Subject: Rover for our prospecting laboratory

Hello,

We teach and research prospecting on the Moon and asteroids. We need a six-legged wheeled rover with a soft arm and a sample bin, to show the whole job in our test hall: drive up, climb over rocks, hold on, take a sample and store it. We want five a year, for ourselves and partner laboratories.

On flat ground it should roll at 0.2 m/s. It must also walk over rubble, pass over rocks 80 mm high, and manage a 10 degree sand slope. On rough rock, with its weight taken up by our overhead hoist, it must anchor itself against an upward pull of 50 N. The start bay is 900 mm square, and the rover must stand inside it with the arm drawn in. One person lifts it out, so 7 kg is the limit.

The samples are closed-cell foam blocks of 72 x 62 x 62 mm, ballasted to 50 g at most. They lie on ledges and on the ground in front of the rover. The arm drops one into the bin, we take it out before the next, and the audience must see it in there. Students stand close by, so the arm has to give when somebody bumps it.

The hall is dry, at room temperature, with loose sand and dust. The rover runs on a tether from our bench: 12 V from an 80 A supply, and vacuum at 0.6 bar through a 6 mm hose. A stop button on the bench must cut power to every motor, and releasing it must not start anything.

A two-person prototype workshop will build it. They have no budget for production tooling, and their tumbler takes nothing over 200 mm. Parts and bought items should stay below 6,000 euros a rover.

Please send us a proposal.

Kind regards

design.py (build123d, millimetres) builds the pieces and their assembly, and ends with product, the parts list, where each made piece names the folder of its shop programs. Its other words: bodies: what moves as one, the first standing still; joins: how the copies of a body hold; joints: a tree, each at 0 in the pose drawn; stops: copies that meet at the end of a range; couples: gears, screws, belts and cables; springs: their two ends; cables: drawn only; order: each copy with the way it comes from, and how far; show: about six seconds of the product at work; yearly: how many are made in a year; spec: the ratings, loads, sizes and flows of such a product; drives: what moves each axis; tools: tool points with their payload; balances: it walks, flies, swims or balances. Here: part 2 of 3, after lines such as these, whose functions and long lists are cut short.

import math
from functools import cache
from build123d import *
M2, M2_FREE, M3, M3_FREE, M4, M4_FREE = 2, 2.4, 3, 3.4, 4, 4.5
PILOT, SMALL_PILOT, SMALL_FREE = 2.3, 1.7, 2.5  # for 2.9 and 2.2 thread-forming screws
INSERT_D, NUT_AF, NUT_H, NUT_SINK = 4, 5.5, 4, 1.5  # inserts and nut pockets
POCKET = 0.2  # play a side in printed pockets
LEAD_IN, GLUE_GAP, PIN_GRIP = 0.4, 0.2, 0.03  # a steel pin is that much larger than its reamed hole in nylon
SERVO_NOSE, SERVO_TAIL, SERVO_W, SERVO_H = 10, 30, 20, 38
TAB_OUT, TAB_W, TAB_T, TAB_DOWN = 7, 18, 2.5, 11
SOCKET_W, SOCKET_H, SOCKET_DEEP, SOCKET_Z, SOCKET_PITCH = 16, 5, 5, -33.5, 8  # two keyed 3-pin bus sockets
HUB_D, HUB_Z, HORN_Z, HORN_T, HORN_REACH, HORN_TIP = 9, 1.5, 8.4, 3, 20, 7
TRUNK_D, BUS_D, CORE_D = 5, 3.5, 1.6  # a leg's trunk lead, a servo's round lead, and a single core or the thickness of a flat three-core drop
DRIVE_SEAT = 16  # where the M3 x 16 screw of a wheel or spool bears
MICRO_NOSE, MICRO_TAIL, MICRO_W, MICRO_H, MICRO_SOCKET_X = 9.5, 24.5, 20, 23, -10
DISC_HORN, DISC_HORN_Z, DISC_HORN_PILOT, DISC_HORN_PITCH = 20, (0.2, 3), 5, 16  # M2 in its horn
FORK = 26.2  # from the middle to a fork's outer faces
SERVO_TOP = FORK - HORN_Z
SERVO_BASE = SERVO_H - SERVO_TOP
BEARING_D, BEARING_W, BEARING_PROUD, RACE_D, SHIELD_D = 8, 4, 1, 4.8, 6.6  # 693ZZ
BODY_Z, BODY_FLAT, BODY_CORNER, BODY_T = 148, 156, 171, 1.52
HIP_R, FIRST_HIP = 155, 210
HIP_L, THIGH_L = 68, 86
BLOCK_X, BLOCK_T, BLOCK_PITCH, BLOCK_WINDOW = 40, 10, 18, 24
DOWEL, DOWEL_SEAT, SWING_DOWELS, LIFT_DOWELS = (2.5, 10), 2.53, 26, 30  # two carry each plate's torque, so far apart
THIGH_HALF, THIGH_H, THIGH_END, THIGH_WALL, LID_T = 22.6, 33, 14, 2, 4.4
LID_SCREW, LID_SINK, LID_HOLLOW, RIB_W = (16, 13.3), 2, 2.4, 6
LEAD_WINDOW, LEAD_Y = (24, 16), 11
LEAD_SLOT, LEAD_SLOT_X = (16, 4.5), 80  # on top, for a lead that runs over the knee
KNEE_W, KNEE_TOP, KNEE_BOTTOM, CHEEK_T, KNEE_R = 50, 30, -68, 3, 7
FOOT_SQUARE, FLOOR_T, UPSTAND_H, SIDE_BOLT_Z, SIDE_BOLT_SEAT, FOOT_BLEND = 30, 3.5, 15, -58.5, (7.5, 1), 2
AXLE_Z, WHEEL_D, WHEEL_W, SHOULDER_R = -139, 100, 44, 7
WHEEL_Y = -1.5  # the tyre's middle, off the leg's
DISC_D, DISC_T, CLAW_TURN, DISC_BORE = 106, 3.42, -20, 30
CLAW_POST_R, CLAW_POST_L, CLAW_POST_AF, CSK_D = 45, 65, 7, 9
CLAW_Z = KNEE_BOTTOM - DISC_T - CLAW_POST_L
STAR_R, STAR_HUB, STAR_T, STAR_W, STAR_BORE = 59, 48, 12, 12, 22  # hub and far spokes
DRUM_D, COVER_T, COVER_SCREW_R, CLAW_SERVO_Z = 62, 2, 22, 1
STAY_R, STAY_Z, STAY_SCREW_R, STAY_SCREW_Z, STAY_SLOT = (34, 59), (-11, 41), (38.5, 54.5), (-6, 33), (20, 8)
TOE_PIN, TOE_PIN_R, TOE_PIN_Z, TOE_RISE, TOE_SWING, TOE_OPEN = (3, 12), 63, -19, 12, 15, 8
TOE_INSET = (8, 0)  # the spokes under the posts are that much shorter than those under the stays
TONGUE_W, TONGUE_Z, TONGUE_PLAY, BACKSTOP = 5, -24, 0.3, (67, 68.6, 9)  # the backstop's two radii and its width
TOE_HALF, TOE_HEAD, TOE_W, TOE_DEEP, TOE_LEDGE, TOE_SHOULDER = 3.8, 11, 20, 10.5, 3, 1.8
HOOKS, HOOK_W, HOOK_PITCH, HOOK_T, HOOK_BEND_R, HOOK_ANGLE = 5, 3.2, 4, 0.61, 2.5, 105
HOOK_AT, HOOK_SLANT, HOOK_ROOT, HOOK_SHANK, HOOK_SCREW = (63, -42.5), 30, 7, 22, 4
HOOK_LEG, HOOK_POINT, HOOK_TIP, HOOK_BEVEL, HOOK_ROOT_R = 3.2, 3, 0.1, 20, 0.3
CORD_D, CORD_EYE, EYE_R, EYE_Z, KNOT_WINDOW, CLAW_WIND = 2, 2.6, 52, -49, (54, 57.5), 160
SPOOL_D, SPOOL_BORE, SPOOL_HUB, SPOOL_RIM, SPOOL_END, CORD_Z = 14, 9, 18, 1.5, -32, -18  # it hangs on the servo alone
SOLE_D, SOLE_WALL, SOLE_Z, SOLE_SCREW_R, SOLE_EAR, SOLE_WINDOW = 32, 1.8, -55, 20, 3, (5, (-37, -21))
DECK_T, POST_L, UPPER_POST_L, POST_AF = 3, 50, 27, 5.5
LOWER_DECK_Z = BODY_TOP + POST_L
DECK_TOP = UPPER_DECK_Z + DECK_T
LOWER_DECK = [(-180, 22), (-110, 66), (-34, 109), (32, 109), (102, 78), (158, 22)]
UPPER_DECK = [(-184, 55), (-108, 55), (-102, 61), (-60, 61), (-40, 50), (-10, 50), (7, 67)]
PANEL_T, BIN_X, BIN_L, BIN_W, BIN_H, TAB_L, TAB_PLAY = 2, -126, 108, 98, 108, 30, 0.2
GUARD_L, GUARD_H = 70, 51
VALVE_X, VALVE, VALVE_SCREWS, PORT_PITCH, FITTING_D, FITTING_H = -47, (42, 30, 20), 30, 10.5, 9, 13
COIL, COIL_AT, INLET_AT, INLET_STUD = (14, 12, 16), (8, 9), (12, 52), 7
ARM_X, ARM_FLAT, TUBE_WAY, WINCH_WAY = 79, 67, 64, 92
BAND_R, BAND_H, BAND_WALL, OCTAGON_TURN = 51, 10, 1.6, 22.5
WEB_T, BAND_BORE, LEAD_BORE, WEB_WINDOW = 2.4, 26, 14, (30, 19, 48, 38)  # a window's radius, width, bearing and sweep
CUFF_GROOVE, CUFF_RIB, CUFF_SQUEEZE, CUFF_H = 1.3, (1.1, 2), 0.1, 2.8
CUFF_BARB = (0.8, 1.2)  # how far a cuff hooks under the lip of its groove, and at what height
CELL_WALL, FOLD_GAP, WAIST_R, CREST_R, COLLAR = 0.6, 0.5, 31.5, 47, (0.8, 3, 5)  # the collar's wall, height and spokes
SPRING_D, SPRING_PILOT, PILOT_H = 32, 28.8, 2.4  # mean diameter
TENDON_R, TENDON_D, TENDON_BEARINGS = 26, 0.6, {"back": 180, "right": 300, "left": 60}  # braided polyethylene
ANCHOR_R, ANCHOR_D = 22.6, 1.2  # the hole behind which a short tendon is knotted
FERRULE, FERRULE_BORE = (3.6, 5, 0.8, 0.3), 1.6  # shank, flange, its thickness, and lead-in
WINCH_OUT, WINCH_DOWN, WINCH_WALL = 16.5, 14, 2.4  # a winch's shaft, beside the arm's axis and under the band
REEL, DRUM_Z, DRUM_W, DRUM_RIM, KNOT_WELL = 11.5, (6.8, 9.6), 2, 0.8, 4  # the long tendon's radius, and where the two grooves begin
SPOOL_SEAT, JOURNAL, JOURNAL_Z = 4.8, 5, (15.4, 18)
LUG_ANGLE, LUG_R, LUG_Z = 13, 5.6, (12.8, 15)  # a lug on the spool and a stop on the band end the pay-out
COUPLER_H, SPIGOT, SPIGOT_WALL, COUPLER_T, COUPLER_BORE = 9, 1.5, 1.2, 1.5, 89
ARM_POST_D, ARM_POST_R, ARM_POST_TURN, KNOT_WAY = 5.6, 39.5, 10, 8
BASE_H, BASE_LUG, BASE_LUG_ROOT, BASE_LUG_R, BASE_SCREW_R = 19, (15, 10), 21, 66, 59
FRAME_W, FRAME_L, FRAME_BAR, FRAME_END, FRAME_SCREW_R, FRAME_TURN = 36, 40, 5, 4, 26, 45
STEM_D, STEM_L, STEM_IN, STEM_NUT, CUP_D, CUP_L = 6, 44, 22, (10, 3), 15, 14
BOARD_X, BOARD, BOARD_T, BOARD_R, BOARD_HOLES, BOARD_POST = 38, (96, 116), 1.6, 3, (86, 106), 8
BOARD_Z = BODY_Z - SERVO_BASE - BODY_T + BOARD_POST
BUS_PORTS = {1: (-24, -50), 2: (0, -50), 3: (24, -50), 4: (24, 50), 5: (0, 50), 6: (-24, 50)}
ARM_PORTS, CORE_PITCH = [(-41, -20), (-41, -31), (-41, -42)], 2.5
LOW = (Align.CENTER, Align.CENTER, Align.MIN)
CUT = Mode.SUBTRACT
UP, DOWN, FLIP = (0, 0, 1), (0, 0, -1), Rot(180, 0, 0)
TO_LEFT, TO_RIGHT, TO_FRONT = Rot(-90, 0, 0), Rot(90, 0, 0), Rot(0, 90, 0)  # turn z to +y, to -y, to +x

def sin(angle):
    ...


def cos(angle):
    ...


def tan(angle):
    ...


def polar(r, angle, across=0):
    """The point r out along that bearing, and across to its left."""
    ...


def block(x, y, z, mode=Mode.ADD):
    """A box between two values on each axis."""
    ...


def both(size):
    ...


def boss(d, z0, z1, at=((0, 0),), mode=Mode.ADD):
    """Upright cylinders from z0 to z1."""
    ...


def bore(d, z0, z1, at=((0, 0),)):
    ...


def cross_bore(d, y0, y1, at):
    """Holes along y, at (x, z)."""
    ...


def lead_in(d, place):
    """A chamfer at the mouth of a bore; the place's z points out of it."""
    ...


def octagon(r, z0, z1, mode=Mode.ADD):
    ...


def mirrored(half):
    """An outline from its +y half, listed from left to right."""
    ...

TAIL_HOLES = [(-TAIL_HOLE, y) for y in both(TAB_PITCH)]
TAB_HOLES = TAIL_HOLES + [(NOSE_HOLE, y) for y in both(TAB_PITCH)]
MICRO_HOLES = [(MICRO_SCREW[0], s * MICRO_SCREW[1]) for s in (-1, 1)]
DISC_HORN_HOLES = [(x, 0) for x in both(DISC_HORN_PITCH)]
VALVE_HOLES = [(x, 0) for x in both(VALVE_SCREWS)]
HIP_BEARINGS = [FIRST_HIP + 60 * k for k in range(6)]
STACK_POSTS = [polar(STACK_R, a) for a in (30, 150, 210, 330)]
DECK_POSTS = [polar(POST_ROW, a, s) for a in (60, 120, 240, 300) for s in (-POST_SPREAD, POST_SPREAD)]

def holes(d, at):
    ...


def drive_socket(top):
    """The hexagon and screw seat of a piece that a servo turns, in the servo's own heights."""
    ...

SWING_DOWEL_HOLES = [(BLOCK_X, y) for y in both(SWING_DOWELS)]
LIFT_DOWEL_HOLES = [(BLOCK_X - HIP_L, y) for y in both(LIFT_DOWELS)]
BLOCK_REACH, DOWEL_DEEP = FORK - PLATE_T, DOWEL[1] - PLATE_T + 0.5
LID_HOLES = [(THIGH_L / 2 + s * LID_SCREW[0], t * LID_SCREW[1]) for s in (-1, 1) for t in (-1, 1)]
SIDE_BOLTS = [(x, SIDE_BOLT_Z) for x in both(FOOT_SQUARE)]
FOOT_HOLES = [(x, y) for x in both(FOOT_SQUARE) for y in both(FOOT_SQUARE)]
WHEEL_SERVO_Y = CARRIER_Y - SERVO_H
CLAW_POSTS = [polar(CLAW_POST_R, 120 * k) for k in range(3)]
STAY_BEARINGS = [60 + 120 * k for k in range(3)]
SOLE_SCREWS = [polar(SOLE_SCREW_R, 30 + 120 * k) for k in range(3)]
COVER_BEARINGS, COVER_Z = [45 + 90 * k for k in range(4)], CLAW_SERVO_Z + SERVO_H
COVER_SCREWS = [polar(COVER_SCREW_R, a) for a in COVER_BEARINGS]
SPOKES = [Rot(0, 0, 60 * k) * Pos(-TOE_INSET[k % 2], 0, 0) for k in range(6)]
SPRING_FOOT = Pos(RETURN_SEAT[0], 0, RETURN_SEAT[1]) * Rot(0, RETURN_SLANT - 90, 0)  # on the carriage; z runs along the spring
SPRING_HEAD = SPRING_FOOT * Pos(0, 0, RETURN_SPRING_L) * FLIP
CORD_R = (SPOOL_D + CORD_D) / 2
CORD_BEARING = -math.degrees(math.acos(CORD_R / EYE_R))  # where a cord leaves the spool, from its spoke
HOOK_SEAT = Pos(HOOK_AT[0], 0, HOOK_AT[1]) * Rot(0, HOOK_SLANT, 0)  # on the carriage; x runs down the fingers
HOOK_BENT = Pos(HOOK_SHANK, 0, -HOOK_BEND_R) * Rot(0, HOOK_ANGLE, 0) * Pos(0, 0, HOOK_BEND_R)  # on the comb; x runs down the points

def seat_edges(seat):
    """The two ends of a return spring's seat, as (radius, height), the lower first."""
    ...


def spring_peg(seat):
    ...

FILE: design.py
@cache
def make_claw_spool():
    """In the servo's heights. The six cords wind side by side down the plain drum; their ends are led out of its bore and knotted together."""
    end = CLAW_SERVO_Z - SPOOL_END
    with BuildPart() as spool:
        boss(SPOOL_HUB, 3, DRIVE_SEAT)
        boss(SPOOL_D, DRIVE_SEAT, end)
        boss(SPOOL_HUB, end - SPOOL_RIM, end)
        for k in range(3):
            with Locations(Rot(0, 0, 90 - 60 * k - CORD_BEARING)):
                cross_bore(CORD_D + POCKET, *both(SPOOL_D), [(0, CLAW_SERVO_Z - CORD_Z)])
        bore(SPOOL_BORE, DRIVE_SEAT, end)
        lead_in(SPOOL_BORE, Pos(0, 0, end))
        drive_socket(DRIVE_SEAT)
    return spool.part


def on_seat(along, over):
    """A point of the hook comb's seat, as (radius, height)."""
    spot = (HOOK_SEAT * Pos(along, 0, over)).position
    return spot.X, spot.Z


@cache
def make_carriage():
    """Two cheeks astride the tongue, and a toe with a slanted seat for the hook comb; a shoulder keeps the comb square."""
    inner, outer, top, crotch = TOE_PIN_R - TOE_HALF, TOE_PIN_R + TOE_HALF, TOE_PIN_Z + TOE_HEAD, TONGUE_Z - TOE_RISE - 2
    neck, ease, slack = -STAR_T - TOE_RISE - 1.5, TOE_HALF * tan(TOE_SWING / 2), TOE_HALF * tan(TOE_OPEN / 2)
    low, high = seat_edges(SPRING_FOOT)
    heel = on_seat(HOOK_ROOT, -TOE_DEEP)
    toe = [(EYE_R, EYE_Z - CORD_EYE), (KNOT_WINDOW[0] + 1, heel[1]), heel, on_seat(HOOK_ROOT, 0), on_seat(-POCKET, 0), on_seat(-POCKET, TOE_SHOULDER)]
    with BuildPart() as carriage:
        with BuildSketch(Plane.XZ):
            Polygon((inner + (TOE_HEAD - slack) * tan(TOE_OPEN), top), (inner, TOE_PIN_Z + slack), (inner, TOE_PIN_Z - ease),
                    (inner + (TOE_PIN_Z - ease - neck) * tan(TOE_SWING), neck), high, low, *toe,
                    (outer, TOE_PIN_Z - slack), (outer, TOE_PIN_Z + ease), (outer - (TOE_HEAD - ease) * tan(TOE_SWING), top), align=None)
        extrude(amount=STAR_W / 2, both=True)
        with Locations(HOOK_SEAT):
            block((-POCKET, HOOK_ROOT), both(TOE_W), (-TOE_LEDGE, 0))
            bore(SMALL_PILOT, -TOE_DEEP - TOE_LEDGE, 0, [(HOOK_SCREW, 0)])
        block((0, BACKSTOP[1]), both(TONGUE_W + 2 * TONGUE_PLAY), (crotch, 0), CUT)
        spring_peg(SPRING_FOOT)
        cross_bore(TOE_PIN[0] - PIN_GRIP, *both(STAR_W), [(TOE_PIN_R, TOE_PIN_Z)])
        block(KNOT_WINDOW, both(STAR_W), [EYE_Z + z for z in both(5)], CUT)
        with Locations((0, 0, EYE_Z)):
            Cylinder(CORD_EYE / 2, KNOT_WINDOW[1], rotation=(0, 90, 0), align=LOW, mode=CUT)
    return carriage.part


HOOK_Y = [(k - (HOOKS - 1) / 2) * HOOK_PITCH for k in range(HOOKS)]
HOOK_COMB_W = HOOK_Y[-1] * 2 + HOOK_W


def hook_outline(length):
    """The comb's outline: x runs from its top edge to the points."""
    points = [(0, -HOOK_COMB_W / 2)]
    for y in HOOK_Y:
        flank = [(HOOK_ROOT, HOOK_W / 2), (length - HOOK_POINT, HOOK_W / 2), (length, HOOK_TIP / 2)]
        points += [(x, y - half) for x, half in flank] + [(x, y + half) for x, half in flank[::-1]]
    return points + [(0, HOOK_COMB_W / 2)]


def round_roots(comb):
    """Rounds the inside corners where the fingers leave the comb's back."""
    fillet([v for v in comb.vertices() if math.isclose(v.X, HOOK_ROOT) and abs(v.Y) < HOOK_Y[-1]], HOOK_ROOT_R)


@cache
def make_hook_comb():
    """Five spring fingers, each free to find its own pit, and ground to a point from behind; z = 0 lies on the toe."""
    with BuildPart() as comb:
        with BuildSketch() as flat:
            Rectangle(HOOK_ROOT, HOOK_COMB_W, align=(Align.MIN, Align.CENTER))
            with Locations([(0, y) for y in HOOK_Y]):
                Rectangle(HOOK_SHANK, HOOK_W, align=(Align.MIN, Align.CENTER))
            round_roots(flat)
            holes(SMALL_FREE, [(HOOK_SCREW, 0)])
        extrude(amount=HOOK_T)
        revolve(comb.faces().group_by(Axis.X)[-1], Axis((HOOK_SHANK, 0, -HOOK_BEND_R), (0, 1, 0)), HOOK_ANGLE)
        with BuildSketch(Plane(HOOK_BENT)):
            with Locations([(0, y) for y in HOOK_Y]):
                Polygon(*mirrored([(0, HOOK_W / 2), (HOOK_LEG - HOOK_POINT, HOOK_W / 2), (HOOK_LEG, HOOK_TIP / 2)]), align=None)
        extrude(amount=HOOK_T)
        with Locations(HOOK_BENT * Pos(HOOK_LEG, 0, 0) * Rot(0, HOOK_BEVEL, 0)):
            block(both(HOOK_LEG), both(HOOK_COMB_W + 1), (0, 2 * HOOK_T), CUT)
    return comb.part


# ---------------------------------------------------------------- decks and bin

BASE_SCREWS = [polar(BASE_SCREW_R, 45 * k) for k in range(8)]
GUARD_BEARINGS = (-45, 45)


def deck_holes(posts, under_arm):
    holes(M3_FREE, posts)
    holes(under_arm, [(ARM_X, 0)])


@cache
def make_lower_deck():
    with BuildPart() as deck:
        with BuildSketch() as outline:
            Polygon(*mirrored(LOWER_DECK), align=None)
            fillet(outline.vertices().filter_by(lambda v: -150 < v.X < ARM_X), 90)
            fillet(outline.vertices().group_by(Axis.X)[0], 30)
            fillet(outline.vertices().filter_by(lambda v: v.X > ARM_X), 12)
            deck_holes(DECK_POSTS + STACK_POSTS, TUBE_WAY)
            holes(12, [(-10, 0)])
        extrude(amount=DECK_T)
    return deck.part


BIN_TABS = [(BIN_X, s * (BIN_W - PANEL_T) / 2, 0) for s in (-1, 1)] + [(BIN_X + s * (BIN_L - PANEL_T) / 2, 0, 90) for s in (-1, 1)]


@cache
def make_upper_deck():
    """Also the floor of the bin."""
    nose = [(ARM_X + x, y) for x, y in (polar(ARM_FLAT / cos(22.5), a) for a in (67.5, 22.5))]
    with BuildPart() as deck:
        with BuildSketch() as outline:
            Polygon(*mirrored(UPPER_DECK + nose), align=None)
            fillet(outline.vertices(), 4)
            deck_holes(STACK_POSTS + [(ARM_X + x, y) for x, y in BASE_SCREWS] + [(VALVE_X + x, y) for x, y in VALVE_HOLES], WINCH_WAY)
            holes(12, [(-10, 0)])
            holes(5.5, [INLET_AT])
            for x, y, turn in BIN_TABS:
                with Locations((x, y)):
                    Rectangle(TAB_L + TAB_PLAY, PANEL_T + TAB_PLAY, rotation=turn, mode=CUT)
        extrude(amount=DECK_T)
    return deck.part


@cache
def make_bin_panel(side):
    """A tab goes into the deck; the end panels' tabs go into notches of the side panels."""
    with BuildPart() as panel:
        with BuildSketch():
            with Locations((0, BIN_H / 2)):
                Rectangle(BIN_L if side else BIN_W - 2 * PANEL_T, BIN_H)
                with GridLocations((BIN_L if side else BIN_W) - PANEL_T, 0, 2, 1):
                    Rectangle(PANEL_T, TAB_L + side * TAB_PLAY, mode=CUT if side else Mode.ADD)
            Rectangle(TAB_L, DECK_T, align=(Align.CENTER, Align.MAX))
        extrude(amount=PANEL_T)
    return panel.part


@cache
def make_guard():
    with BuildPart() as guard:
        with BuildSketch() as outline:
            Rectangle(GUARD_L, GUARD_H, align=(Align.CENTER, Align.MIN))
            fillet(outline.vertices().group_by(Axis.Y)[-1], 2)
        extrude(amount=PANEL_T)
    return guard.part


# ---------------------------------------------------------------- arm

COUPLED, WEB, RIM_R = BAND_H + 2 * COUPLER_H, WEB_T / 2, BAND_R - BAND_WALL
TENDONS = [polar(TENDON_R, a) for a in TENDON_BEARINGS.values()]
ARM_POSTS = [polar(ARM_POST_R, a + ARM_POST_TURN) for a in TENDON_BEARINGS.values()]
ANCHORS = [polar(ANCHOR_R, a) for a in TENDON_BEARINGS.values()]
# A winch's seat is turned so that its eyelet lies over the rim of the large drum, midway between the two grooves.
SEAT_TURN = math.degrees(math.acos((WINCH_OUT - REEL) / TENDON_R))
SEATS = [Rot(0, 0, a - SEAT_TURN) for a in TENDON_BEARINGS.values()]
WINCH_FACE = TENDON_R * sin(SEAT_TURN) - (sum(DRUM_Z) + DRUM_W) / 2
WINCH_AT = Pos(WINCH_OUT, WINCH_FACE, -WINCH_DOWN) * TO_LEFT * Rot(0, 0, 180)


def further(band, length, slant=0, bend=0, turn=240):
    """The next band: so far on, slanting from this one's axis, and leaning further by the bend."""
    x, z, lean, _ = band
    return x + length * sin(lean + slant), z + length * cos(lean + slant), lean + bend, turn


# Each band's middle (x, z), its lean, and its turn about the arm; thirds of a turn keep the tendons in line.
BANDS = [(ARM_X, DECK_TOP + BASE_H + BAND_H / 2, 0, 0), (86, 307, 22, 0), (118, 338, 57, 120)]
for step in ((COUPLED,), (25.5, 15, 14.5), (25.5, 15, 14.5), (COUPLED,), (15,), (15,)):
    BANDS.append(further(BANDS[-1], *step))
ARM_FRAMES = [Pos(x, 0, z) * Rot(0, lean, 0) for x, z, lean, _ in BANDS]
BAND_PLACES = [frame * Rot(0, 0, band[3]) for frame, band in zip(ARM_FRAMES, BANDS)]
# Each cell: the band it stands on, how far its folds wind, and its spring's wire
CELLS = [(0, 225, 2.5), (1, 210, 2.2), (3, 225, 2), (4, 225, 2), (6, 225, 1.6), (7, 225, 1.6)]
# Each spring's free length and active coils. A lower spring presses harder than the one above it, which keeps the short tendons taut.
# At full length they still press with 70, 45, 36, 23, 18 and 11 N, enough to carry the level arm and its payload
BACKBONES = [(62, 4), (88, 5), (76, 4), (70, 5), (58, 2.75), (48, 2.75)]
FOLDS = [(1 / 3, WAIST_R), (1 / 2, CREST_R), (2 / 3, WAIST_R)]
FRAME_SCREWS = [polar(FRAME_SCREW_R, FRAME_TURN - BANDS[-1][3] + 90 * k) for k in range(4)]


def band_blank(cells, way):
    """A rim and a web; toward each cell a groove with a lip for its cuff, and a pilot for its spring."""
    lip, top = RIM_R - CUFF_GROOVE, WEB + CUFF_RIB[1]
    root = lip - CUFF_BARB[0] - POCKET
    with BuildPart(mode=Mode.PRIVATE) as rib:
        octagon(lip, WEB + CUFF_BARB[1], top)
        chamfer(rib.edges().group_by(Axis.Z)[-1], LEAD_IN)
        octagon(root, WEB, top)
        octagon(root - CUFF_RIB[0], WEB, top, CUT)
    with BuildPart(mode=Mode.PRIVATE) as band:
        octagon(BAND_R, *both(BAND_H))
        for side in (-1, 1):
            octagon(RIM_R, side * WEB, side * BAND_H / 2, CUT)
        for side in cells:
            add(rib.part if side > 0 else FLIP * rib.part)
            boss(SPRING_PILOT, side * WEB, side * (WEB + PILOT_H))
            bore(BAND_BORE, side * WEB, side * BAND_H / 2)
        bore(way, *both(WEB_T))
        fillet([edge for edge in band.edges().filter_by(GeomType.CIRCLE) if edge.radius < BAND_BORE / 2 - 1 or
                (edge.radius < SPRING_PILOT / 2 + 0.1 and abs(edge.arc_center.Z) > WEB + 1)], 0.6)
        bore(FERRULE[0] + GLUE_GAP, *both(WEB_T), TENDONS)
        bore(SMALL_FREE, *both(WEB_T), ARM_POSTS)
    return band.part


@cache
def make_band():
    """The middle and the head of a module."""
    r, width, start, sweep = WEB_WINDOW
    with BuildPart() as band:
        add(band_blank((-1, 1), BAND_BORE))
        with BuildSketch():
            for bearing in TENDON_BEARINGS.values():
                SlotArc(Edge.make_circle(r, start_angle=bearing + start, end_angle=bearing + start + sweep), width)
        extrude(amount=WEB, both=True, mode=CUT)
        bore(ANCHOR_D, *both(WEB_T), ANCHORS)
    return band.part


def sector(inner, outer):
    """The corners of a lug or a stop on +y; its flanks are radial."""
    return [(s * r * tan(LUG_ANGLE / 2), r) for s, r in ((-1, inner), (1, inner), (1, outer), (-1, outer))]


@cache
def make_foot_band():
    """The foot of a module. Each winch lies on two ribs, is screwed to a wall by its tail, and has its spool's end in an open bearing,
    beside the stop for its lug."""
    nose, tail, back, pad = WINCH_OUT - MICRO_NOSE, WINCH_OUT + MICRO_TAIL, WINCH_FACE - MICRO_H, MICRO_W / 2 - WINCH_DOWN
    bearing, wall = [WINCH_FACE + z for z in JOURNAL_Z], tail - 5.5
    with BuildPart() as seat:
        for y in (back, WINCH_FACE - WINCH_WALL):
            block((nose + 1, tail), (y, y + WINCH_WALL), (pad, -WEB))
        block((wall, tail + 0.5), (back - WINCH_WALL, back), (pad - MICRO_W - 0.5, -WEB))
        cross_bore(M2_FREE, back - WINCH_WALL, back, [(WINCH_OUT - x, y - WINCH_DOWN) for x, y in MICRO_HOLES])
        block([WINCH_OUT + x for x in both(JOURNAL + 6)], bearing, (-WINCH_DOWN - JOURNAL / 2, -WEB))
        with BuildSketch(Plane.XZ.offset(-bearing[0])):
            with Locations((WINCH_OUT, -WINCH_DOWN - JOURNAL)):
                SlotCenterToCenter(2 * JOURNAL, JOURNAL + POCKET, 90)
        extrude(amount=bearing[0] - bearing[1], mode=CUT)
        with BuildSketch(Plane.XZ.offset(-bearing[0])):
            with Locations((WINCH_OUT, -WINCH_DOWN)):
                Polygon(*sector(LUG_R + 3 * POCKET, WINCH_DOWN - WEB), align=None)
        extrude(amount=JOURNAL_Z[0] - LUG_Z[0] - 2 * POCKET)
    with BuildPart() as band:
        add(band_blank((1,), LEAD_BORE))
        with BuildSketch():
            with Locations([place * Pos(WEB_WINDOW[0], WINCH_FACE - MICRO_H / 2) for place in SEATS]):
                RectangleRounded(WEB_WINDOW[1], MICRO_H - 2 * WINCH_WALL - 2, 4)
        extrude(amount=WEB, both=True, mode=CUT)
        with Locations(SEATS):
            add(seat.part)
    return band.part


def reels(second):
    """The radii on which a winch's long and short tendon are wound."""
    return REEL, REEL / (1 + second)


@cache
def make_winch_spool(second):
    """In the servo's heights. The small drum winds the first cell alone, and the large one both cells, so that the second goes
    so many times as far as the first. Both tendons are knotted in the well."""
    rim = 2 * (REEL + DRUM_RIM)
    with BuildPart() as spool:
        boss(JOURNAL, LUG_Z[1], JOURNAL_Z[1])
        chamfer(spool.edges().group_by(Axis.Z)[-1], LEAD_IN)
        boss(2 * LUG_R, *LUG_Z)
        with BuildSketch(Plane.XY.offset(LUG_Z[0])):
            Polygon(*sector(LUG_R - 1, rim / 2 - POCKET), align=None)
        extrude(amount=LUG_Z[1] - LUG_Z[0])
        boss(rim, DRUM_Z[1] + DRUM_W, LUG_Z[0])
        boss(DISC_HORN, DISC_HORN_Z[1], DRUM_Z[0])
        for z, reel in zip(DRUM_Z, reels(second)):
            boss(rim, z - DRUM_RIM, z)
            boss(2 * reel - TENDON_D, z, z + DRUM_W)
            with Locations(Rot(0, 0, 45)):
                cross_bore(ANCHOR_D, -REEL, 0, [(0, z + DRUM_W / 2)])
        bore(KNOT_WELL, DISC_HORN_Z[1], DRUM_Z[1] + DRUM_W)
        bore(DISC_HORN_PILOT + POCKET, DISC_HORN_Z[1], DISC_HORN_Z[1] + 1 + POCKET)
        bore(M2_FREE, DISC_HORN_Z[1], SPOOL_SEAT, DISC_HORN_HOLES)
        bore(4.3, SPOOL_SEAT, LUG_Z[0], DISC_HORN_HOLES)
    return spool.part


def arm_posts(z0, z1, braced, ends):
    """Three posts, ribbed to the wall between two heights, with a pilot hole in the ends named."""
    for bearing in TENDON_BEARINGS.values():
        with Locations(Rot(0, 0, bearing + ARM_POST_TURN)):
            block((ARM_POST_R, BAND_R), both(2), braced)
    boss(ARM_POST_D, z0, z1, ARM_POSTS)
    for z in ends:
        bore(SMALL_PILOT, z, z + (9 if z == z0 else -9), ARM_POSTS)


def arm_ring(height):
    """An octagonal wall from z = 0 to the rim of a band, with a spigot that enters it."""
    spigot = RIM_R - POCKET
    with BuildPart(mode=Mode.PRIVATE) as ring:
        octagon(spigot, 0, height + SPIGOT)
        chamfer(ring.edges().group_by(Axis.Z)[-1], LEAD_IN)
        octagon(BAND_R, 0, height)
        octagon(spigot - SPIGOT_WALL, 0, height + SPIGOT, CUT)
    return ring.part


@cache
def make_arm_base():
    with BuildPart() as base:
        arm_posts(0, BASE_H + BAND_H / 2 - WEB, (0, BASE_H), [BASE_H + BAND_H / 2 - WEB])
        octagon(BAND_R, 0, 2 * BASE_H, Mode.INTERSECT)
        add(arm_ring(BASE_H))
        with BuildSketch():
            with PolarLocations(0, 8):
                Polygon(*mirrored([(RIM_R * cos(22.5), BASE_LUG_ROOT / 2), (BASE_LUG_R, BASE_LUG[0] / 2)]), align=None)
        extrude(amount=BASE_LUG[1])
        bore(M3_FREE, 0, BASE_LUG[1], BASE_SCREWS)
    return base.part


@cache
def make_coupler_ring():
    """z = 0 meets the other half of the coupling."""
    with BuildPart() as ring:
        add(arm_ring(COUPLER_H))
        octagon(RIM_R, COUPLER_T, COUPLER_H - COUPLER_T, CUT)
        octagon(BAND_R, 0, COUPLER_T)
        bore(COUPLER_BORE, 0, COUPLER_T)
    return ring.part


POST_REACH = COUPLED / 2 - WEB


@cache
def make_coupler(end=False):
    """Stands on the head band of a module, with z = 0 on top. Its posts carry the next module; the last has a plate for the tool instead."""
    top = 0 if end else POST_REACH
    with BuildPart() as coupler:
        arm_posts(-POST_REACH, top, (-COUPLER_H, 0), [-POST_REACH] if end else [-POST_REACH, top])
        octagon(BAND_R, *both(COUPLED), Mode.INTERSECT)
        add(mirror(make_coupler_ring(), Plane.XY, Mode.PRIVATE))
        if end:
            octagon(BAND_R, -COUPLER_T, 0)
            boss(7, -COUPLER_H + 1, 0, FRAME_SCREWS)
            bore(PILOT, -COUPLER_H + 1, 0, FRAME_SCREWS)
            bore(LEAD_BORE, -COUPLER_T, 0)
            bore(KNOT_WAY, -COUPLER_T, 0, [polar(TENDON_R + KNOT_WAY, a) for a in TENDON_BEARINGS.values()])
    return coupler.part

def station(number, part):
    """A place on a cell's middle line, from its lower web (0) to its upper web (1), as seen from the lower band."""
    band = CELLS[number][0]
    start, bend = Vector(0, 0, WEB), BANDS[band + 1][2] - BANDS[band][2]
    chord = (ARM_FRAMES[band].inverse() * ARM_FRAMES[band + 1] * Pos(0, 0, -WEB)).position - start
    bow = Vector(-chord.Z, 0, chord.X) * (2 * part * (1 - part) * tan(bend / 4))
    return Pos(start + chord * part + bow) * Rot(0, bend * part, 0)


@cache
def make_cell_spring(number):
    """A straight spring, bent as it stands in its cell."""
    wire = CELLS[number][2]
    with BuildPart() as spring:
        for d, mode in ((SPRING_D + wire, Mode.ADD), (SPRING_D - wire, CUT)):
            loft([station(number, part / 2) * Face(Wire.make_circle(d / 2)) for part in range(3)], mode=mode)
    return spring.part


def facets(lower, upper):
    """The triangles between two rings of corners, each wound to face outward."""
    return [t for i in range(8) for t in ((lower[i - 1], lower[i], upper[i - 1]), (lower[i], upper[i], upper[i - 1]))]


@cache
def cell_skin(number, inside=False, beyond=0):
    """What the outer or the inner face of a cell encloses: a barbed cuff, a waist, a crest, a waist and a cuff, each wound further."""
    band, wind, _ = CELLS[number]
    wall, neck = CELL_WALL * inside, RIM_R - CUFF_GROOVE - CUFF_SQUEEZE
    cuff = [(RIM_R + CUFF_SQUEEZE, z) for z in (0, CUFF_H)]
    if inside:
        cuff = [(neck, -beyond), (neck, 0), (neck - CUFF_BARB[0], CUFF_BARB[1]), (neck, CUFF_BARB[1]), (neck, CUFF_H - wall)]
    levels = [(0, cuff)]
    levels += [(part, [(r - wall, z) for z in both(FOLD_GAP + 2 * (wall if r == WAIST_R else CELL_WALL - wall))]) for part, r in FOLDS]
    levels += [(1, [(r, -z) for r, z in cuff[::-1]])]
    rings = [[(station(number, part) * Pos(*polar(r, OCTAGON_TURN + BANDS[band][3] + wind * level / 4 + 45 * k), z)).position for k in range(8)]
             for level, (part, section) in enumerate(levels) for r, z in section]
    skins = [rings[0], rings[-1]] + [t for lower, upper in zip(rings, rings[1:]) for t in facets(lower, upper)]
    return Solid(Shell([Face(Wire.make_polygon(corners)) for corners in skins])).fix()


@cache
def make_cell(number):
    """A twist-fold cell as it stands between its bands. Its two pleats hold 65 mm of wall or more on every side, so that it opens by
    unfolding alone; a collar on three spokes rides on the spring and keeps them off the tendons."""
    wall, height, spoke = COLLAR
    grip = SPRING_D + CELLS[number][2] - CUFF_SQUEEZE
    with BuildPart() as collar:
        boss(grip + 2 * wall, *both(height))
        with PolarLocations(0, 3):
            block((0, WAIST_R), both(spoke), both(wall))
        bore(grip, *both(height))
    with BuildPart() as cell:
        add(station(number, FOLDS[-1][0]) * collar.part & cell_skin(number))
        add(cell_skin(number) - cell_skin(number, True, 1))
    return cell.part


@cache
def make_tool_frame():
    """An open cage on four ears; the cup's stem is clamped in its end."""
    inside = FRAME_W - 2 * FRAME_BAR
    with BuildPart() as frame:
        block(both(FRAME_W), both(FRAME_W), (0, FRAME_L))
        fillet(frame.edges().group_by(Axis.Z)[-1] + frame.edges().filter_by(Axis.Z), 1)
        block(both(inside), both(FRAME_W), (FRAME_END, FRAME_L - FRAME_END), CUT)
        block(both(FRAME_W), both(inside), (FRAME_END, FRAME_L - FRAME_END), CUT)
        with BuildSketch():
            with PolarLocations(0, 2, angular_range=180):
                SlotCenterToCenter(2 * FRAME_SCREW_R, 10)
        extrude(amount=FRAME_END)
        bore(M3_FREE, 0, FRAME_END, [polar(FRAME_SCREW_R, 90 * k) for k in range(4)])
        bore(STEM_D, 0, FRAME_END)
        bore(STEM_D + 0.4, FRAME_L - FRAME_END, FRAME_L)
    return frame.part


# ---------------------------------------------------------------- where everything goes

AT, BODIES, JOINS, JOINTS, DRIVES, COUPLES, STOPS, SPRINGS, CABLES = {}, {"frame": []}, [], [], [], [], [], [], []
LEG_DRIVE, WINDING_DRIVE = (1.5, 4.4, 270), (1.0, 2.9, 270)  # the standard-size servos: N m rated, N m stalled, degrees a second
# The same of the first module's micro servos, which hold 0.47 N m at most, and of the others', which hold 0.27; bearing and eyelets lose a fifth
BASE_WINCH_DRIVE, WINCH_DRIVE, TENDON_GAIN = (0.45, 1.4, 300), (0.3, 1.0, 420), 0.8


def point(place, x=0.0, y=0.0, z=0.0):
    return [round(v, 3) for v in (place * Pos(x, y, z)).position]


def way(place, direction=UP):
    return [round(v, 5) for v in (place * Pos(*direction)).position - place.position]


def fit(piece, body, place):
    """Books one more copy of a piece, and gives its name."""
    AT.setdefault(piece, []).append(place)
    BODIES.setdefault(body, []).append(name := f"{piece}-{len(AT[piece])}")
    return name


def put(copies, place=None, direction=UP, travel=30):
    step = {"put": [copies] if isinstance(copies, str) else list(copies)}
    return step | {"from": way(place, direction), "travel": travel} if place else step


def fasten(piece, body, place, at=((0, 0),), z=0.0, travel=20):
    """One step: copies at these points of a face, which go in against its z."""
    return put([fit(piece, body, place * Pos(x, y, z)) for x, y in at], place, UP, travel)


def group(name, steps, place, direction=UP, travel=60):
    return [{"group": name, "steps": steps}, put("@" + name, place, direction, travel)]


def last(piece):
    return f"{piece}-{len(AT[piece])}"


def joint(name, kind, on, moves, place, direction=UP, **more):
    JOINTS.append({"name": name, "type": kind, "on": on, "moves": moves, "at": point(place), "axis": way(place, direction), **more})


def drive(name, motor, rated, peak, speed):
    DRIVES.append({"joint": name, "by": motor, "rated": round(rated, 2), "peak": round(peak, 2), "speed": round(speed), "brake": False})


def cable(d, finish, *stations):
    """Stations are (body, place, x, y, z); the cable heads from each one's neighbour to the other."""
    spots = [Vector(point(*s[1:])) for s in stations]
    legs = [(b - a).normalized() for a, b in zip(spots, spots[1:])]
    heads = [(a + b).normalized() for a, b in zip(legs[:1] + legs, legs + legs[-1:])]
    CABLES.append({"d": d, "finish": finish, "through": [[s[0], list(p), [round(v, 4) for v in h]] for s, p, h in zip(stations, spots, heads)]})


def run(body, place, *points):
    return [(body, place, *p) for p in points]


def servo(place, case, output, leg=True, turn=0.0):
    """The parts of one servo: its case first, its shaft last."""
    parts = [fit("Leg servo case", case, place), fit("Leg servo sleeve", case, place)] if leg else [fit("Winding servo case", case, place)]
    return parts + [fit("Leg servo shaft" if leg else "Winding servo shaft", output, place * Rot(0, 0, turn))]


def hip_plate(piece, body, face, dowels):
    """Two dowels go into the hip block, the plate over them, and two screws between them."""
    pins = fasten("Hip dowel", body, face, dowels, FORK - DOWEL[1], 12)
    JOINS.extend([name, last("Hip block"), "press"] for name in pins["put"])
    return [pins, fasten(piece, body, face, z=BLOCK_REACH), fasten("Hip screw", body, face, [(dowels[0][0], y) for y in both(BLOCK_PITCH)], FORK)]


def tab_screws(place, body, at=TAIL_HOLES):
    return fasten("Tapping screw", body, place, at, TAB_T - TAB_DOWN, 14)


def socket(body, place, side):
    """A bus lead's end in a servo, and the point just outside."""
    return run(body, place, *[(x - SERVO_TAIL, side * SOCKET_PITCH / 2, SOCKET_Z) for x in (SOCKET_DEEP, -2)])


def fork(place, horn_turn, inner, outer, plate=0.0):
    """Closes a fork on the servo at place: spacer, bearing and pivot screw behind, horn and its two screws in front.
    The spacer stands on the servo's back, or on the body plate that lies between."""
    back, horn = place * Pos(0, 0, -SERVO_TOP - FORK) * FLIP, place * Rot(0, 0, horn_turn)
    return [fasten("Shim ring" if plate else "Pivot spacer", inner, back, z=SERVO_BASE + plate - FORK, travel=12),
            put([fit("Bearing outer ring", outer, back), fit("Bearing inner ring", inner, back)], back, UP, 10),
            fasten("Pivot screw, thread lock", inner, back, z=BEARING_PROUD),
            put(fit("Servo horn", outer, horn), horn, UP, 14),
            fasten("Pivot screw, thread lock", outer, horn, z=HORN_Z + HORN_T),
            fasten("Horn screw, thread lock", outer, horn, [(HORN_REACH, 0)], HORN_Z + HORN_T, 12)]


def turned(piece, body, place):
    """A hub or spool on the hexagon of the servo at place."""
    return [put(fit("Hex adapter", body, place), place, UP, 10), put(fit(piece, body, place), place, UP, 50),
            fasten("Shaft screw, thread lock", body, place, z=DRIVE_SEAT, travel=40)]


def wheel_foot(n, shin, place, side):
    wheel, foot = f"wheel {n}", place * Rot(0, 0, 90 - 90 * side)
    at = foot * Pos(0, WHEEL_SERVO_Y, AXLE_Z) * TO_RIGHT * Rot(0, 0, -90)
    middle = at * Pos(0, 0, WHEEL_SERVO_Y - WHEEL_Y)
    motor = servo(at, shin, wheel, False)
    steps = [put(fit("Wheel carrier", shin, foot)), put(motor, at, UP, 45), tab_screws(at, shin, TAB_HOLES), *turned("Wheel hub", wheel, at),
             put(fit("Tyre", wheel, middle), at, UP, 55)]
    JOINS.append([last("Tyre"), last("Wheel hub"), "glue"])
    joint(wheel, "hinge", shin, wheel, middle)
    drive(wheel, [motor[0], motor[-1]], *WINDING_DRIVE)
    lead = run(shin, foot, *[(x * side, y, z) for x, y, z in ((-37, 33, -82), (-18, 38, -96), (-5, 32, -100), (-4, 23, -101))])
    return steps, at, lead


def claw_foot(n, shin, place):
    spool, claw = f"claw spool {n}", place * Pos(0, 0, CLAW_Z) * Rot(0, 0, CLAW_TURN)
    at = claw * Pos(0, 0, CLAW_SERVO_Z) * Rot(0, 180, 0)
    motor, base = servo(at, shin, spool, False), fit("Claw base", shin, claw)
    steps = [put(fit("Claw cradle", shin, claw)), put(motor, at, UP, 45), tab_screws(at, shin, TAB_HOLES), fasten("Cradle cover", shin, claw, z=COVER_Z),
             fasten("Small tapping screw", shin, claw, COVER_SCREWS, COVER_Z + COVER_T), put(base, claw, DOWN)]
    for bearing in STAY_BEARINGS:
        side = claw * Rot(0, 0, bearing) * Pos(0, STAR_W / 2, 0)
        face = side * Pos(0, BODY_T, 0) * TO_LEFT
        steps += [put(fit("Claw stay", shin, side * Pos(0, BODY_T, 0) * TO_RIGHT), face, UP, 8),
                  fasten("Tapping screw", shin, face, [(r, -z) for r in STAY_SCREW_R for z in STAY_SCREW_Z], travel=12)]
    steps += [fasten("Claw post", shin, claw, CLAW_POSTS, travel=50), fasten("Claw post screw", shin, claw * FLIP, CLAW_POSTS, 4),
              *turned("Claw spool", spool, at), put(fit("Claw sole", shin, claw), claw, DOWN, 50),
              fasten("Small tapping screw", shin, claw * FLIP, [(x, -y) for x, y in SOLE_SCREWS], STAR_T + SOLE_EAR, 45)]
    joint(f"claw {n}", "hinge", shin, spool, at, range=[0, CLAW_WIND])
    drive(f"claw {n}", [motor[0], motor[-1]], *WINDING_DRIVE)
    for k in range(6):
        toe, spoke = f"claw {n} carriage {k + 1}", claw * SPOKES[k]
        pin, hooks = spoke * Pos(TOE_PIN_R, 0, TOE_PIN_Z), spoke * HOOK_SEAT
        carriage, spring = fit("Carriage", toe, spoke), fit("Return spring", shin, spoke * SPRING_FOOT)
        steps += [put(carriage, spoke, DOWN), fasten("Carriage pin", toe, pin * TO_RIGHT, z=-TOE_PIN[1] / 2, travel=15), put(spring, spoke, (0, 1, 0), 12),
                  fasten("Hook comb", toe, hooks, travel=15), fasten("Small tapping screw", toe, hooks, [(HOOK_SCREW, 0)], HOOK_T, 12)]
        JOINS.append([last("Carriage pin"), carriage, "press"])
        joint(toe, "turn-slide", shin, toe, pin, about=way(pin, (0, 1, 0)), range={"slide": [0, TOE_RISE], "turn": [-TOE_OPEN, TOE_SWING]})
        # A carriage follows the spool until it catches or is shut; then its cord stretches
        COUPLES.append({"follows": f"{toe}.turn", "drive": f"claw {n}", "ratio": TOE_SWING / CLAW_WIND, "cable": True})
        STOPS.extend({"joint": f"{toe}.slide", "at": end, "between": [last("Carriage pin"), base]} for end in (0, TOE_RISE))
        STOPS.extend({"joint": f"{toe}.turn", "at": end, "between": [carriage, base]} for end in (-TOE_OPEN, TOE_SWING))
        SPRINGS.append({"copy": spring, "from": [shin, point(spoke * SPRING_HEAD)], "to": [toe, point(spoke * SPRING_FOOT)]})
        slope = (EYE_Z - CORD_Z) / (EYE_R - TOE_INSET[k % 2])
        cable(CORD_D, "black rubber", *[(body, claw, *polar(CORD_R, 60 * k + CORD_BEARING, out), CORD_Z + slope * out) for body, out in ((spool, 0), (shin, SOLE_D / 2))],
              *run(toe, spoke, (EYE_R - 4, 0, EYE_Z - 2 * slope), (EYE_R, 0, EYE_Z), (sum(KNOT_WINDOW) / 2, 0, EYE_Z)))  # knotted in the window
    disc = place * Pos(0, 0, KNEE_BOTTOM - DISC_T)
    steps += [put(fit("Claw disc", shin, disc), disc), fasten("Disc screw", shin, claw, CLAW_POSTS, CLAW_POST_L + DISC_T)]
    lead = run(shin, place, (-42, -41, -59), (-40, -45, -76)) + run(shin, claw, (-8, -48, 50), (18, -32, 50), (33, -14, 50), (38, -4, 44), (37, -4, 37))
    return steps, at, lead


HOOK_OUT, _, HOOK_Z = (HOOK_SEAT * HOOK_BENT * Pos(HOOK_LEG, 0, 0)).position
HOOK_DOWN = -CLAW_Z - HOOK_Z
# Each leg as it stands: swing from radial, outward lean of the shin, and which side a wheel's carrier is on (0: a claw)
LEGS = {1: (29, 0, -1), 2: (5, 9, 0), 3: (-30, -4, 1), 4: (23, 0, 0), 5: (0, 0, 1), 6: (-23, 0, 0)}
OUTSIDE_LEAD, OVER_KNEE_LEAD = 2, 4
SWING, SWING_TO_WALL, LIFT, KNEE = 60, 50, (-45, 75), (52, 172)  # the controller's limits; KNEE is the angle between thigh and shin


def standing_lift(n, lean, body_z):
    """The thigh's angle over level at which foot n is on the ground."""
    tip = HOOK_OUT * cos(CLAW_TURN) + HOOK_Y[-1] * sin(-CLAW_TURN)
    height = -AXLE_Z * cos(lean) + WHEEL_D / 2 if LEGS[n][2] else HOOK_DOWN * cos(lean) + tip * sin(abs(lean))
    return math.degrees(math.asin((height - body_z) / THIGH_L))


LIFTS = {n: standing_lift(n, LEGS[n][1], BODY_Z) for n in LEGS}


def leg(n):
    """Gives the steps for the swing servo of leg n, and the steps that build the leg aside and hang it on the body."""
    (swing, lean, side), lift = LEGS[n], LIFTS[n]
    hip, thigh, shin = (f"leg {n} {link}" for link in ("hip", "thigh", "shin"))
    root = Rot(0, 0, HIP_BEARINGS[n - 1]) * Pos(HIP_R, 0, BODY_Z)
    at_hip = root * Rot(0, 0, swing)
    at_thigh = at_hip * Pos(HIP_L, 0, 0) * Rot(0, -lift, 0)
    at_shin = at_thigh * Pos(THIGH_L, 0, 0) * Rot(0, lift - lean, 0)
    across = Pos(0, -SERVO_TOP, 0) * TO_RIGHT
    seats = [root * Pos(0, 0, SERVO_TOP), at_thigh * across * Rot(0, 0, 180), at_thigh * Pos(THIGH_L, 0, 0) * across]
    horns = [swing, -lift, lean - lift - 90]
    motors = [servo(seat, case, output, turn=turn) for seat, case, output, turn in zip(seats, ("frame", thigh, thigh), (hip, hip, shin), horns)]

    mount = group(f"swing servo {n}", [put(fit("Servo holder", "frame", root)), put(motors[0], root, UP, 45), tab_screws(seats[0], "frame")], root)

    steps = [put(fit("Thigh lid", thigh, at_thigh))]
    for seat, motor in zip(seats[1:], motors[1:]):
        steps += [put(motor, seat, DOWN, 20), fasten("Tapping screw", thigh, seat * FLIP, TAIL_HOLES, TAB_DOWN, 35)]
    steps += [put(fit("Thigh", thigh, at_thigh), seats[2], DOWN, 45), fasten("Small tapping screw", thigh, at_thigh * TO_RIGHT, LID_HOLES, THIGH_HALF - LID_SINK)]

    housing = fit("Knee housing", shin, at_shin)
    insert = fit("Threaded insert", shin, at_shin * Pos(0, -FORK, -HORN_REACH) * TO_RIGHT)
    steps += [put(housing, at_shin, (1, 0, 0), 70), put(insert, seats[2], UP, 8), *fork(seats[2], horns[2], thigh, shin)]
    JOINS.extend([[insert, housing, "press"], [last("Bearing outer ring"), housing, "glue"]])  # the knurled insert is melted in

    steps.append(put(fit("Hip block", hip, at_hip * Pos(BLOCK_X, 0, 0)), at_hip, (-1, 0, 0)))
    for turn, piece in ((TO_RIGHT, "Lift drive plate"), (TO_LEFT, "Lift idler plate")):
        steps += hip_plate(piece, hip, at_hip * Pos(HIP_L, 0, 0) * turn, LIFT_DOWEL_HOLES)
    steps += fork(seats[1], horns[1], thigh, hip)
    JOINS.append([last("Bearing outer ring"), last("Lift idler plate"), "glue"])
    for turn, piece in ((Rot(), "Swing drive plate"), (FLIP, "Swing idler plate")):
        steps += hip_plate(piece, hip, at_hip * turn, SWING_DOWEL_HOLES)

    for name, on, moves, place, axis, span, motor in (
            ("swing", "frame", hip, at_hip, UP, (-(SWING_TO_WALL if n == 3 else SWING) - swing, (SWING_TO_WALL if n == 2 else SWING) - swing), motors[0]),
            ("lift", hip, thigh, at_thigh, (0, -1, 0), [end - lift for end in LIFT], motors[1]),
            ("knee", thigh, shin, at_shin, (0, -1, 0), [end - (90 - lift + lean) for end in KNEE], motors[2])):
        joint(f"{name} {n}", "hinge", on, moves, place, axis, range=[round(end) for end in span])
        drive(f"{name} {n}", [motor[0], motor[-1]], *LEG_DRIVE)

    foot, seat, lead = wheel_foot(n, shin, at_shin, side) if side else claw_foot(n, shin, at_shin)
    foot += [put(fit("Foot bracket", shin, at_shin), at_shin), fasten("Tapping screw" if side else "Foot screw", shin, at_shin, FOOT_HOLES, KNEE_BOTTOM + FLOOR_T)]
    steps += group(f"foot {n}", foot, at_shin, DOWN, 25)
    for turn, sign in ((TO_RIGHT, 1), (TO_LEFT, -1)):
        at = [(x, sign * z) for x, z in SIDE_BOLTS]
        steps += [fasten("Nut", shin, at_shin * turn * FLIP, [(x, -z) for x, z in at], 2 * CHEEK_T - NUT_SINK - FORK, 14) | {"path": [way(at_shin * turn, (0, 0, -4)), way(at_shin, (50, 0, 0))]},
                  fasten("Plate screw", shin, at_shin * turn, at, FORK - SIDE_BOLT_SEAT[1])]
    hang = group(f"leg {n}", steps, at_hip, (1, 0, 0), 50) + fork(seats[0], horns[0], "frame", hip, BODY_T)
    JOINS.append([last("Bearing outer ring"), last("Swing idler plate"), "glue"])

    # The swing servo has a lead of its own from the leg's plug. The trunk runs from there into the thigh, where a drop to each of
    # the other servos is spliced to it. A loop at each joint holds the length that the joint's whole range takes.
    low, window = SERVO_TOP + SOCKET_Z, THIGH_L / 2
    port = (BOARD_X + BUS_PORTS[n][0], BUS_PORTS[n][1])
    north = math.copysign(1, port[1])
    rise = run("frame", Pos(), (*port, BOARD_Z + BOARD_T + 2), (*port, BOARD_Z + 15))
    detour = [(-12, 72 * north, BODY_Z + 2), (-45, 62 * north, BODY_Z - 6)] if n in (1, 6) else []
    inboard = [(port[0], port[1] + 10 * north, BOARD_Z + 23), *detour]
    splice = (thigh, at_thigh, window, LEAD_Y - 2, -2)
    cable(BUS_D, "red plastic", *rise, *run("frame", Pos(), *[(x, y + north * TRUNK_D, z - 2) for x, y, z in inboard]),
          *run("frame", root, (-54, 8, -8), (-46, 4, low)), *socket("frame", seats[0], 1)[::-1])
    cable(TRUNK_D, "black plastic", *rise, *run("frame", Pos(), *inboard),
          *run("frame", root, (-56, 15, -5), (-50, 32, -12), (-38, 41, -14), (-25, 32, -14), (-13, 19, -14), (13, 15, -9)),
          *run(hip, at_hip, (30, 5, -3), (43, 5, -4), (49, 6, -18), (52, 7, -36), (65, 8, -46), (78, 9, -36), (82, 10, -21)),
          *run(thigh, at_thigh, (17, LEAD_Y, -21), (window - 13, LEAD_Y, -21), (window - 5, LEAD_Y, -13)), splice)
    for place, row in zip(seats[1:], (-1, 1)):
        cable(CORE_D, "black plastic", splice, *socket(thigh, place, row)[::-1])
    if n == OVER_KNEE_LEAD:
        cable(BUS_D, "black plastic", splice, *run(thigh, at_thigh, *[(x, LEAD_Y, z) for x, z in ((window + 3, 8), (window + 11, 12.3), (LEAD_SLOT_X - 8, 12.3), (LEAD_SLOT_X + 5, 18), (THIGH_L + 12, 21))]),
              *run(shin, at_shin, (22, 6, 21), (42, -2, -6), (55, -14, -42), (55, -28, -70), (40, -28, -84)), *lead[-2:], *socket(shin, seat, -1)[::-1])
    elif n != OUTSIDE_LEAD:
        loop = run(shin, at_shin, *[(x, y * (side or -1), z) for x, y, z in ((-10, -6, -43), (4, -13, -39), (16, 0, -37), (6, 14, -40), (-16, 15, -49), (-34, 23, -58))])
        cable(BUS_D, "black plastic", splice, *run(thigh, at_thigh, (window + 4, LEAD_Y, -12), (window + 6, LEAD_Y - 2, -22)),
              *loop, *lead, *socket(shin, seat, side or -1)[::-1])
    else:  # this claw's lead shares the leg's plug, and runs outside, from a loop in the top plate's opening
        cable(BUS_D, "white plastic", *rise, *run("frame", Pos(), *[(x, y, BODY_Z + z) for x, y, z in ((36, -40, 10), (26, -18, 26), (8, 14, 48), (-16, 22, 52), (-24, 0, 50), (-12, -24, 46))]),
              *run("frame", root, (-112, -4, 42), (-50, -10, 36), (-5, -24, 38)), *run(hip, at_hip, (50, -34, 44)), *run(thigh, at_thigh, (28, -37, 22)),
              *run(shin, at_shin, (-38, -38, -10)), *lead, *socket(shin, seat, -1)[::-1])
    return mount, hang


ARM_LINKS = ["frame", "arm 1", "arm 2", "arm 2", "arm 3", "arm 4", "arm 4", "arm 5", "arm 6"]  # the body of each band
BAND_NAMES = ["Blue band", "Yellow band", "Cyan band", "Orange band", "Green band", "Yellow band", "Orange band", "Green band", "Cyan band"]
SPRING_NAMES = ["Spring A", "Spring B", "Spring C", "Spring D", "Spring E", "Arm spring"]
TOOL = ARM_FRAMES[8] * Pos(0, 0, COUPLED / 2) * Rot(0, 0, FRAME_TURN)
CUP = TOOL * Pos(0, 0, FRAME_L + STEM_L - STEM_IN)
SPRING_L = round(station(4, 1).position.Z - WEB, 2)
# Paying out one winch tilts a cell about the line through the other two tendons; paying out all three lengthens it.
# A winch's rating holds as it draws in; what it pays out, the springs push.
# Each module: how many times as far its second cell goes (by the steps of its spools), and for the back winch and for each
# of the others the range of that tilt in the first cell, with the tilts at which the rest stand meanwhile.
# The three go together: the controller shortens none so far that the bands' rims meet.
MODULES = [(1.6, ((-28, 6), 3), ((-6, 20), (-14, 4))),
           (1, ((-11, 38), 20), ((0, 40), (7, 14))),
           (1, ((0, 32), 12.5), ((0, 34), (12, 13.5)))]
LEVER = 1.5 * TENDON_R


def tendon_name(m, side):
    return f"arm {m + 1} {side}"


def tilted(k):
    """The link that each winch's tilt of cell k moves, in the order of the three tilts."""
    letter = "ABCDEF"[k]
    return dict(zip(list(TENDON_BEARINGS)[::-1 if k % 2 else 1], (f"spring {letter}", f"cell {letter}", ARM_LINKS[CELLS[k][0] + 1])))


def tendon(m, side, seat, long):
    """From its groove through the foot band's eyelet to its knot, on the middle band or, through that, on the head band."""
    foot, bearing, reel = 3 * m, TENDON_BEARINGS[side], reels(MODULES[m][0])[not long]
    leaves = math.degrees(math.atan2(WINCH_DOWN - WEB, REEL) - math.acos(reel / math.hypot(WINCH_DOWN - WEB, REEL)))
    stations = run(f"winch {m + 1} {side}", ARM_FRAMES[foot] * seat * WINCH_AT, (*polar(reel, leaves), DRUM_Z[not long] + DRUM_W / 2))
    eyes = [polar(TENDON_R + (-TENDON_D if long else TENDON_D) / 2, bearing)] + ([polar(TENDON_R, bearing)] * 2 if long else [polar(ANCHOR_R, bearing)])
    for k, eye in enumerate(eyes):
        passage = run(ARM_LINKS[foot + k], ARM_FRAMES[foot + k], *[(*eye, z) for z in (-WEB - 1, -WEB, WEB, WEB + 1)])
        if k:
            stations.append((tilted(2 * m + k - 1)[side], Pos(), *[(a + 2 * b) / 3 for a, b in zip(point(*stations[-1][1:]), point(*passage[0][1:]))]))
        stations += passage
    cable(TENDON_D, "white plastic", *stations)


def winches(m):
    """Gives the steps that fit three winches under the foot band of module m, and leads their tendons and their bus.
    Without power the springs draw the spools round to their stops, and the arm stands stretched out with every tendon taut."""
    foot, (second, back_tilt, side_tilt) = 3 * m, MODULES[m]
    body, frame, steps = ARM_LINKS[foot], ARM_FRAMES[foot], []
    kind, (rated, stall, speed) = ("Winch", WINCH_DRIVE) if m else ("Base winch", BASE_WINCH_DRIVE)
    ratio = round(LEVER * (1 + second) / REEL, 2)
    for side, seat in zip(TENDON_BEARINGS, SEATS):
        name, spool, at = tendon_name(m, side), f"winch {m + 1} {side}", frame * seat * WINCH_AT
        paid_out = (back_tilt if side == "back" else side_tilt)[0][1]
        wound = at * Rot(0, 0, -LUG_ANGLE - ratio * paid_out)
        motor = [fit(f"{kind} servo case", body, at), fit(f"{kind} servo horn", spool, wound)]
        steps += [*group(spool, [put(motor), put(fit(f"{kind} spool", spool, wound), at), fasten("Spool screw", spool, wound, DISC_HORN_HOLES, SPOOL_SEAT)], frame, DOWN, 30),
                  fasten("Winch screw", body, at * FLIP, MICRO_HOLES, MICRO_H + WINCH_WALL, 8)]
        joint(spool, "hinge", body, spool, at)
        COUPLES.append({"follows": spool, "drive": name, "ratio": ratio, "cable": True})
        STOPS.append({"joint": name, "at": paid_out, "between": [last(f"{kind} spool"), last(BAND_NAMES[foot])]})
        drive(name, motor, rated * ratio * TENDON_GAIN, stall * ratio * TENDON_GAIN, speed / ratio)
        for long in (True, False):
            tendon(m, side, seat, long)

    def plug(seat, row, z, aside=0.0):
        """From the gap between two servos into a socket."""
        x, back = WINCH_OUT - MICRO_SOCKET_X + row * SOCKET_PITCH / 2 + aside, WINCH_FACE - MICRO_H
        return run(body, frame * seat, (6, back - 1.5, z), (14, back - 3.5, z), (x - 3, back - 5.5 - row, (z - WINCH_DOWN) / 2), (x, back - 2, -WINCH_DOWN), (x, back + SOCKET_DEEP, -WINCH_DOWN))

    for k in (0, 1):
        cable(CORE_D, "black plastic", *plug(SEATS[k], 1, -9 - 3 * k)[::-1], *run(body, frame * SEATS[k], (4.5, 0, -9 - 3 * k), (3, 5, -9 - 3 * k)), *plug(SEATS[k + 1], -1, -9 - 3 * k))
    # Three loose cores from the board. They slide through the modules below, out of a loop in the body.
    for k in range(3):
        (x, y), lane = ARM_PORTS[m], 3 * m + k - 4
        x, (u, v) = BOARD_X + x + (k - 1) * CORE_PITCH, polar(4.2, 120 * m + 26 * k)
        loop = run("frame", Pos(), (x, y, BOARD_Z + BOARD_T + 2), (x, y, BODY_Z + 8), (x - 8, y - 2, BODY_Z + 22 + lane), (-24 + lane, -50 + lane, BODY_Z + 18),
                   (-4, -62 + 2 * lane, BODY_Z + 12 + lane / 2), (29, -55 + 2 * lane, BODY_Z + 22 + 1.6 * lane), (49 - 1.5 * lane, -38 + 2 * lane, BODY_Z + 42 + lane),
                   (64 - lane, -15 + lane, LOWER_DECK_Z), (ARM_X + u - 2, v - 1, DECK_TOP - 10))
        through = [(ARM_LINKS[b], ARM_FRAMES[b], u, v, z) for b in range(foot) for z in ((0,) if b % 3 else (-WINCH_DOWN, 0))]
        cable(CORE_D, "white plastic", *loop, *through, *plug(SEATS[0], -1, -21 + 1.7 * k, (k - 1) * CORE_PITCH))
    return steps


def cell(k):
    """Gives the steps that set cell k and its spring on their band, and books the three tilts that they allow together."""
    b, (m, upper) = CELLS[k][0], divmod(k, 2)
    second, (back_range, back_rest), (side_range, side_rest) = MODULES[m]
    letter, below, above = "ABCDEF"[k], ARM_FRAMES[b] * station(k, 0), ARM_FRAMES[b] * station(k, 1)
    links = [ARM_LINKS[b], *tilted(k).values()]
    spring = fit(SPRING_NAMES[k], links[1], below if m == 2 else ARM_FRAMES[b])
    skin = fit(f"Cell {letter}", links[2], ARM_FRAMES[b])
    SPRINGS.extend({"copy": copy, "from": [links[0], point(below)], "to": [links[3], point(above)]} for copy in (spring, skin))
    for side, on, moves in zip(tilted(k), links, links[1:]):
        left, right = [sum(((end * Pos(*polar(TENDON_R, TENDON_BEARINGS[side] + turn))).position for end in (below, above)), Vector()) / 2 for turn in (120, -120)]
        name, (span, rest) = tendon_name(m, side), (back_range, (0, back_rest)) if side == "back" else (side_range, side_rest)
        after = {tendon_name(m, other): rest[other != "back"] for other in TENDON_BEARINGS if other != side}
        if upper:
            COUPLES.append({"follows": f"{name}, second cell", "drive": name, "ratio": second, "cable": True})
        joint(name + ", second cell" * upper, "hinge", on, moves, Pos((left + right) / 2), tuple((right - left).normalized()), flexes=spring,
              range=[round(end * (second if upper else 1), 1) for end in span], **({} if upper else {"after": after}))
    return [put(spring, below, UP, 20), put(skin, below, UP, 60)]

def arm():
    """Gives the steps that stack the arm, module by module. A long bolt through the bores holds a module shut while its cuffs are
    snapped in and its tendons, cut to length, are knotted with the spools on their stops. Three screws part a module from the next."""
    def band(b, eyelet_kind="Ferrule"):
        name = fit(BAND_NAMES[b], ARM_LINKS[b], BAND_PLACES[b])
        eyelets = fasten(eyelet_kind, ARM_LINKS[b], ARM_FRAMES[b], TENDONS, WEB, 8)
        JOINS.extend([eyelet, name, "glue"] for eyelet in eyelets["put"])
        return [put(name), eyelets]

    base = Pos(ARM_X, 0, DECK_TOP)
    steps = [put(fit("Arm base", "frame", base)), fasten("Base screw", "frame", base, BASE_SCREWS, BASE_LUG[1], 25)]
    for m, coupler in enumerate(("Grey coupler", "Violet coupler", "End coupler")):
        foot, middle, head = range(3 * m, 3 * m + 3)
        if m:
            steps.append(fasten("Blue coupler", ARM_LINKS[foot], BAND_PLACES[foot], z=-COUPLED / 2))
        steps += [*group(f"foot band {m + 1}", band(foot) + winches(m), ARM_FRAMES[foot], UP, 35), fasten("Small tapping screw", ARM_LINKS[foot], ARM_FRAMES[foot], ARM_POSTS, WEB),
                  *cell(2 * m), *group(f"middle band {m + 1}", band(middle), ARM_FRAMES[middle], UP, 20), *cell(2 * m + 1)]
        crown = [*band(head, "End ferrule"), fasten(coupler, ARM_LINKS[head], BAND_PLACES[head], z=COUPLED / 2),
                 fasten("Small tapping screw", ARM_LINKS[head], ARM_FRAMES[head] * FLIP, [(x, -y) for x, y in ARM_POSTS], WEB)]
        steps += group(f"head band {m + 1}", crown, ARM_FRAMES[head], UP, 20)

    tool = [put(fit("Tool frame", "arm 6", TOOL)), put(fit("Stem nut", "arm 6", TOOL * Pos(0, 0, FRAME_L - FRAME_END - STEM_NUT[1])), TOOL, (1, 0, 0)),
            fasten("Cup stem", "arm 6", TOOL, z=FRAME_L, travel=35), fasten("Stem nut", "arm 6", TOOL, z=FRAME_L, travel=35), fasten("Suction cup", "arm 6", CUP)]
    JOINS.append(["Suction cup-1", "Cup stem-1", "press"])
    steps += [*group("tool head", tool, TOOL), fasten("Tapping screw", "arm 6", BAND_PLACES[8], FRAME_SCREWS, COUPLED / 2 + FRAME_END)]
    return [*group("arm", steps, base), fasten("Nut", "frame", base * FLIP, BASE_SCREWS, DECK_T, 10)]
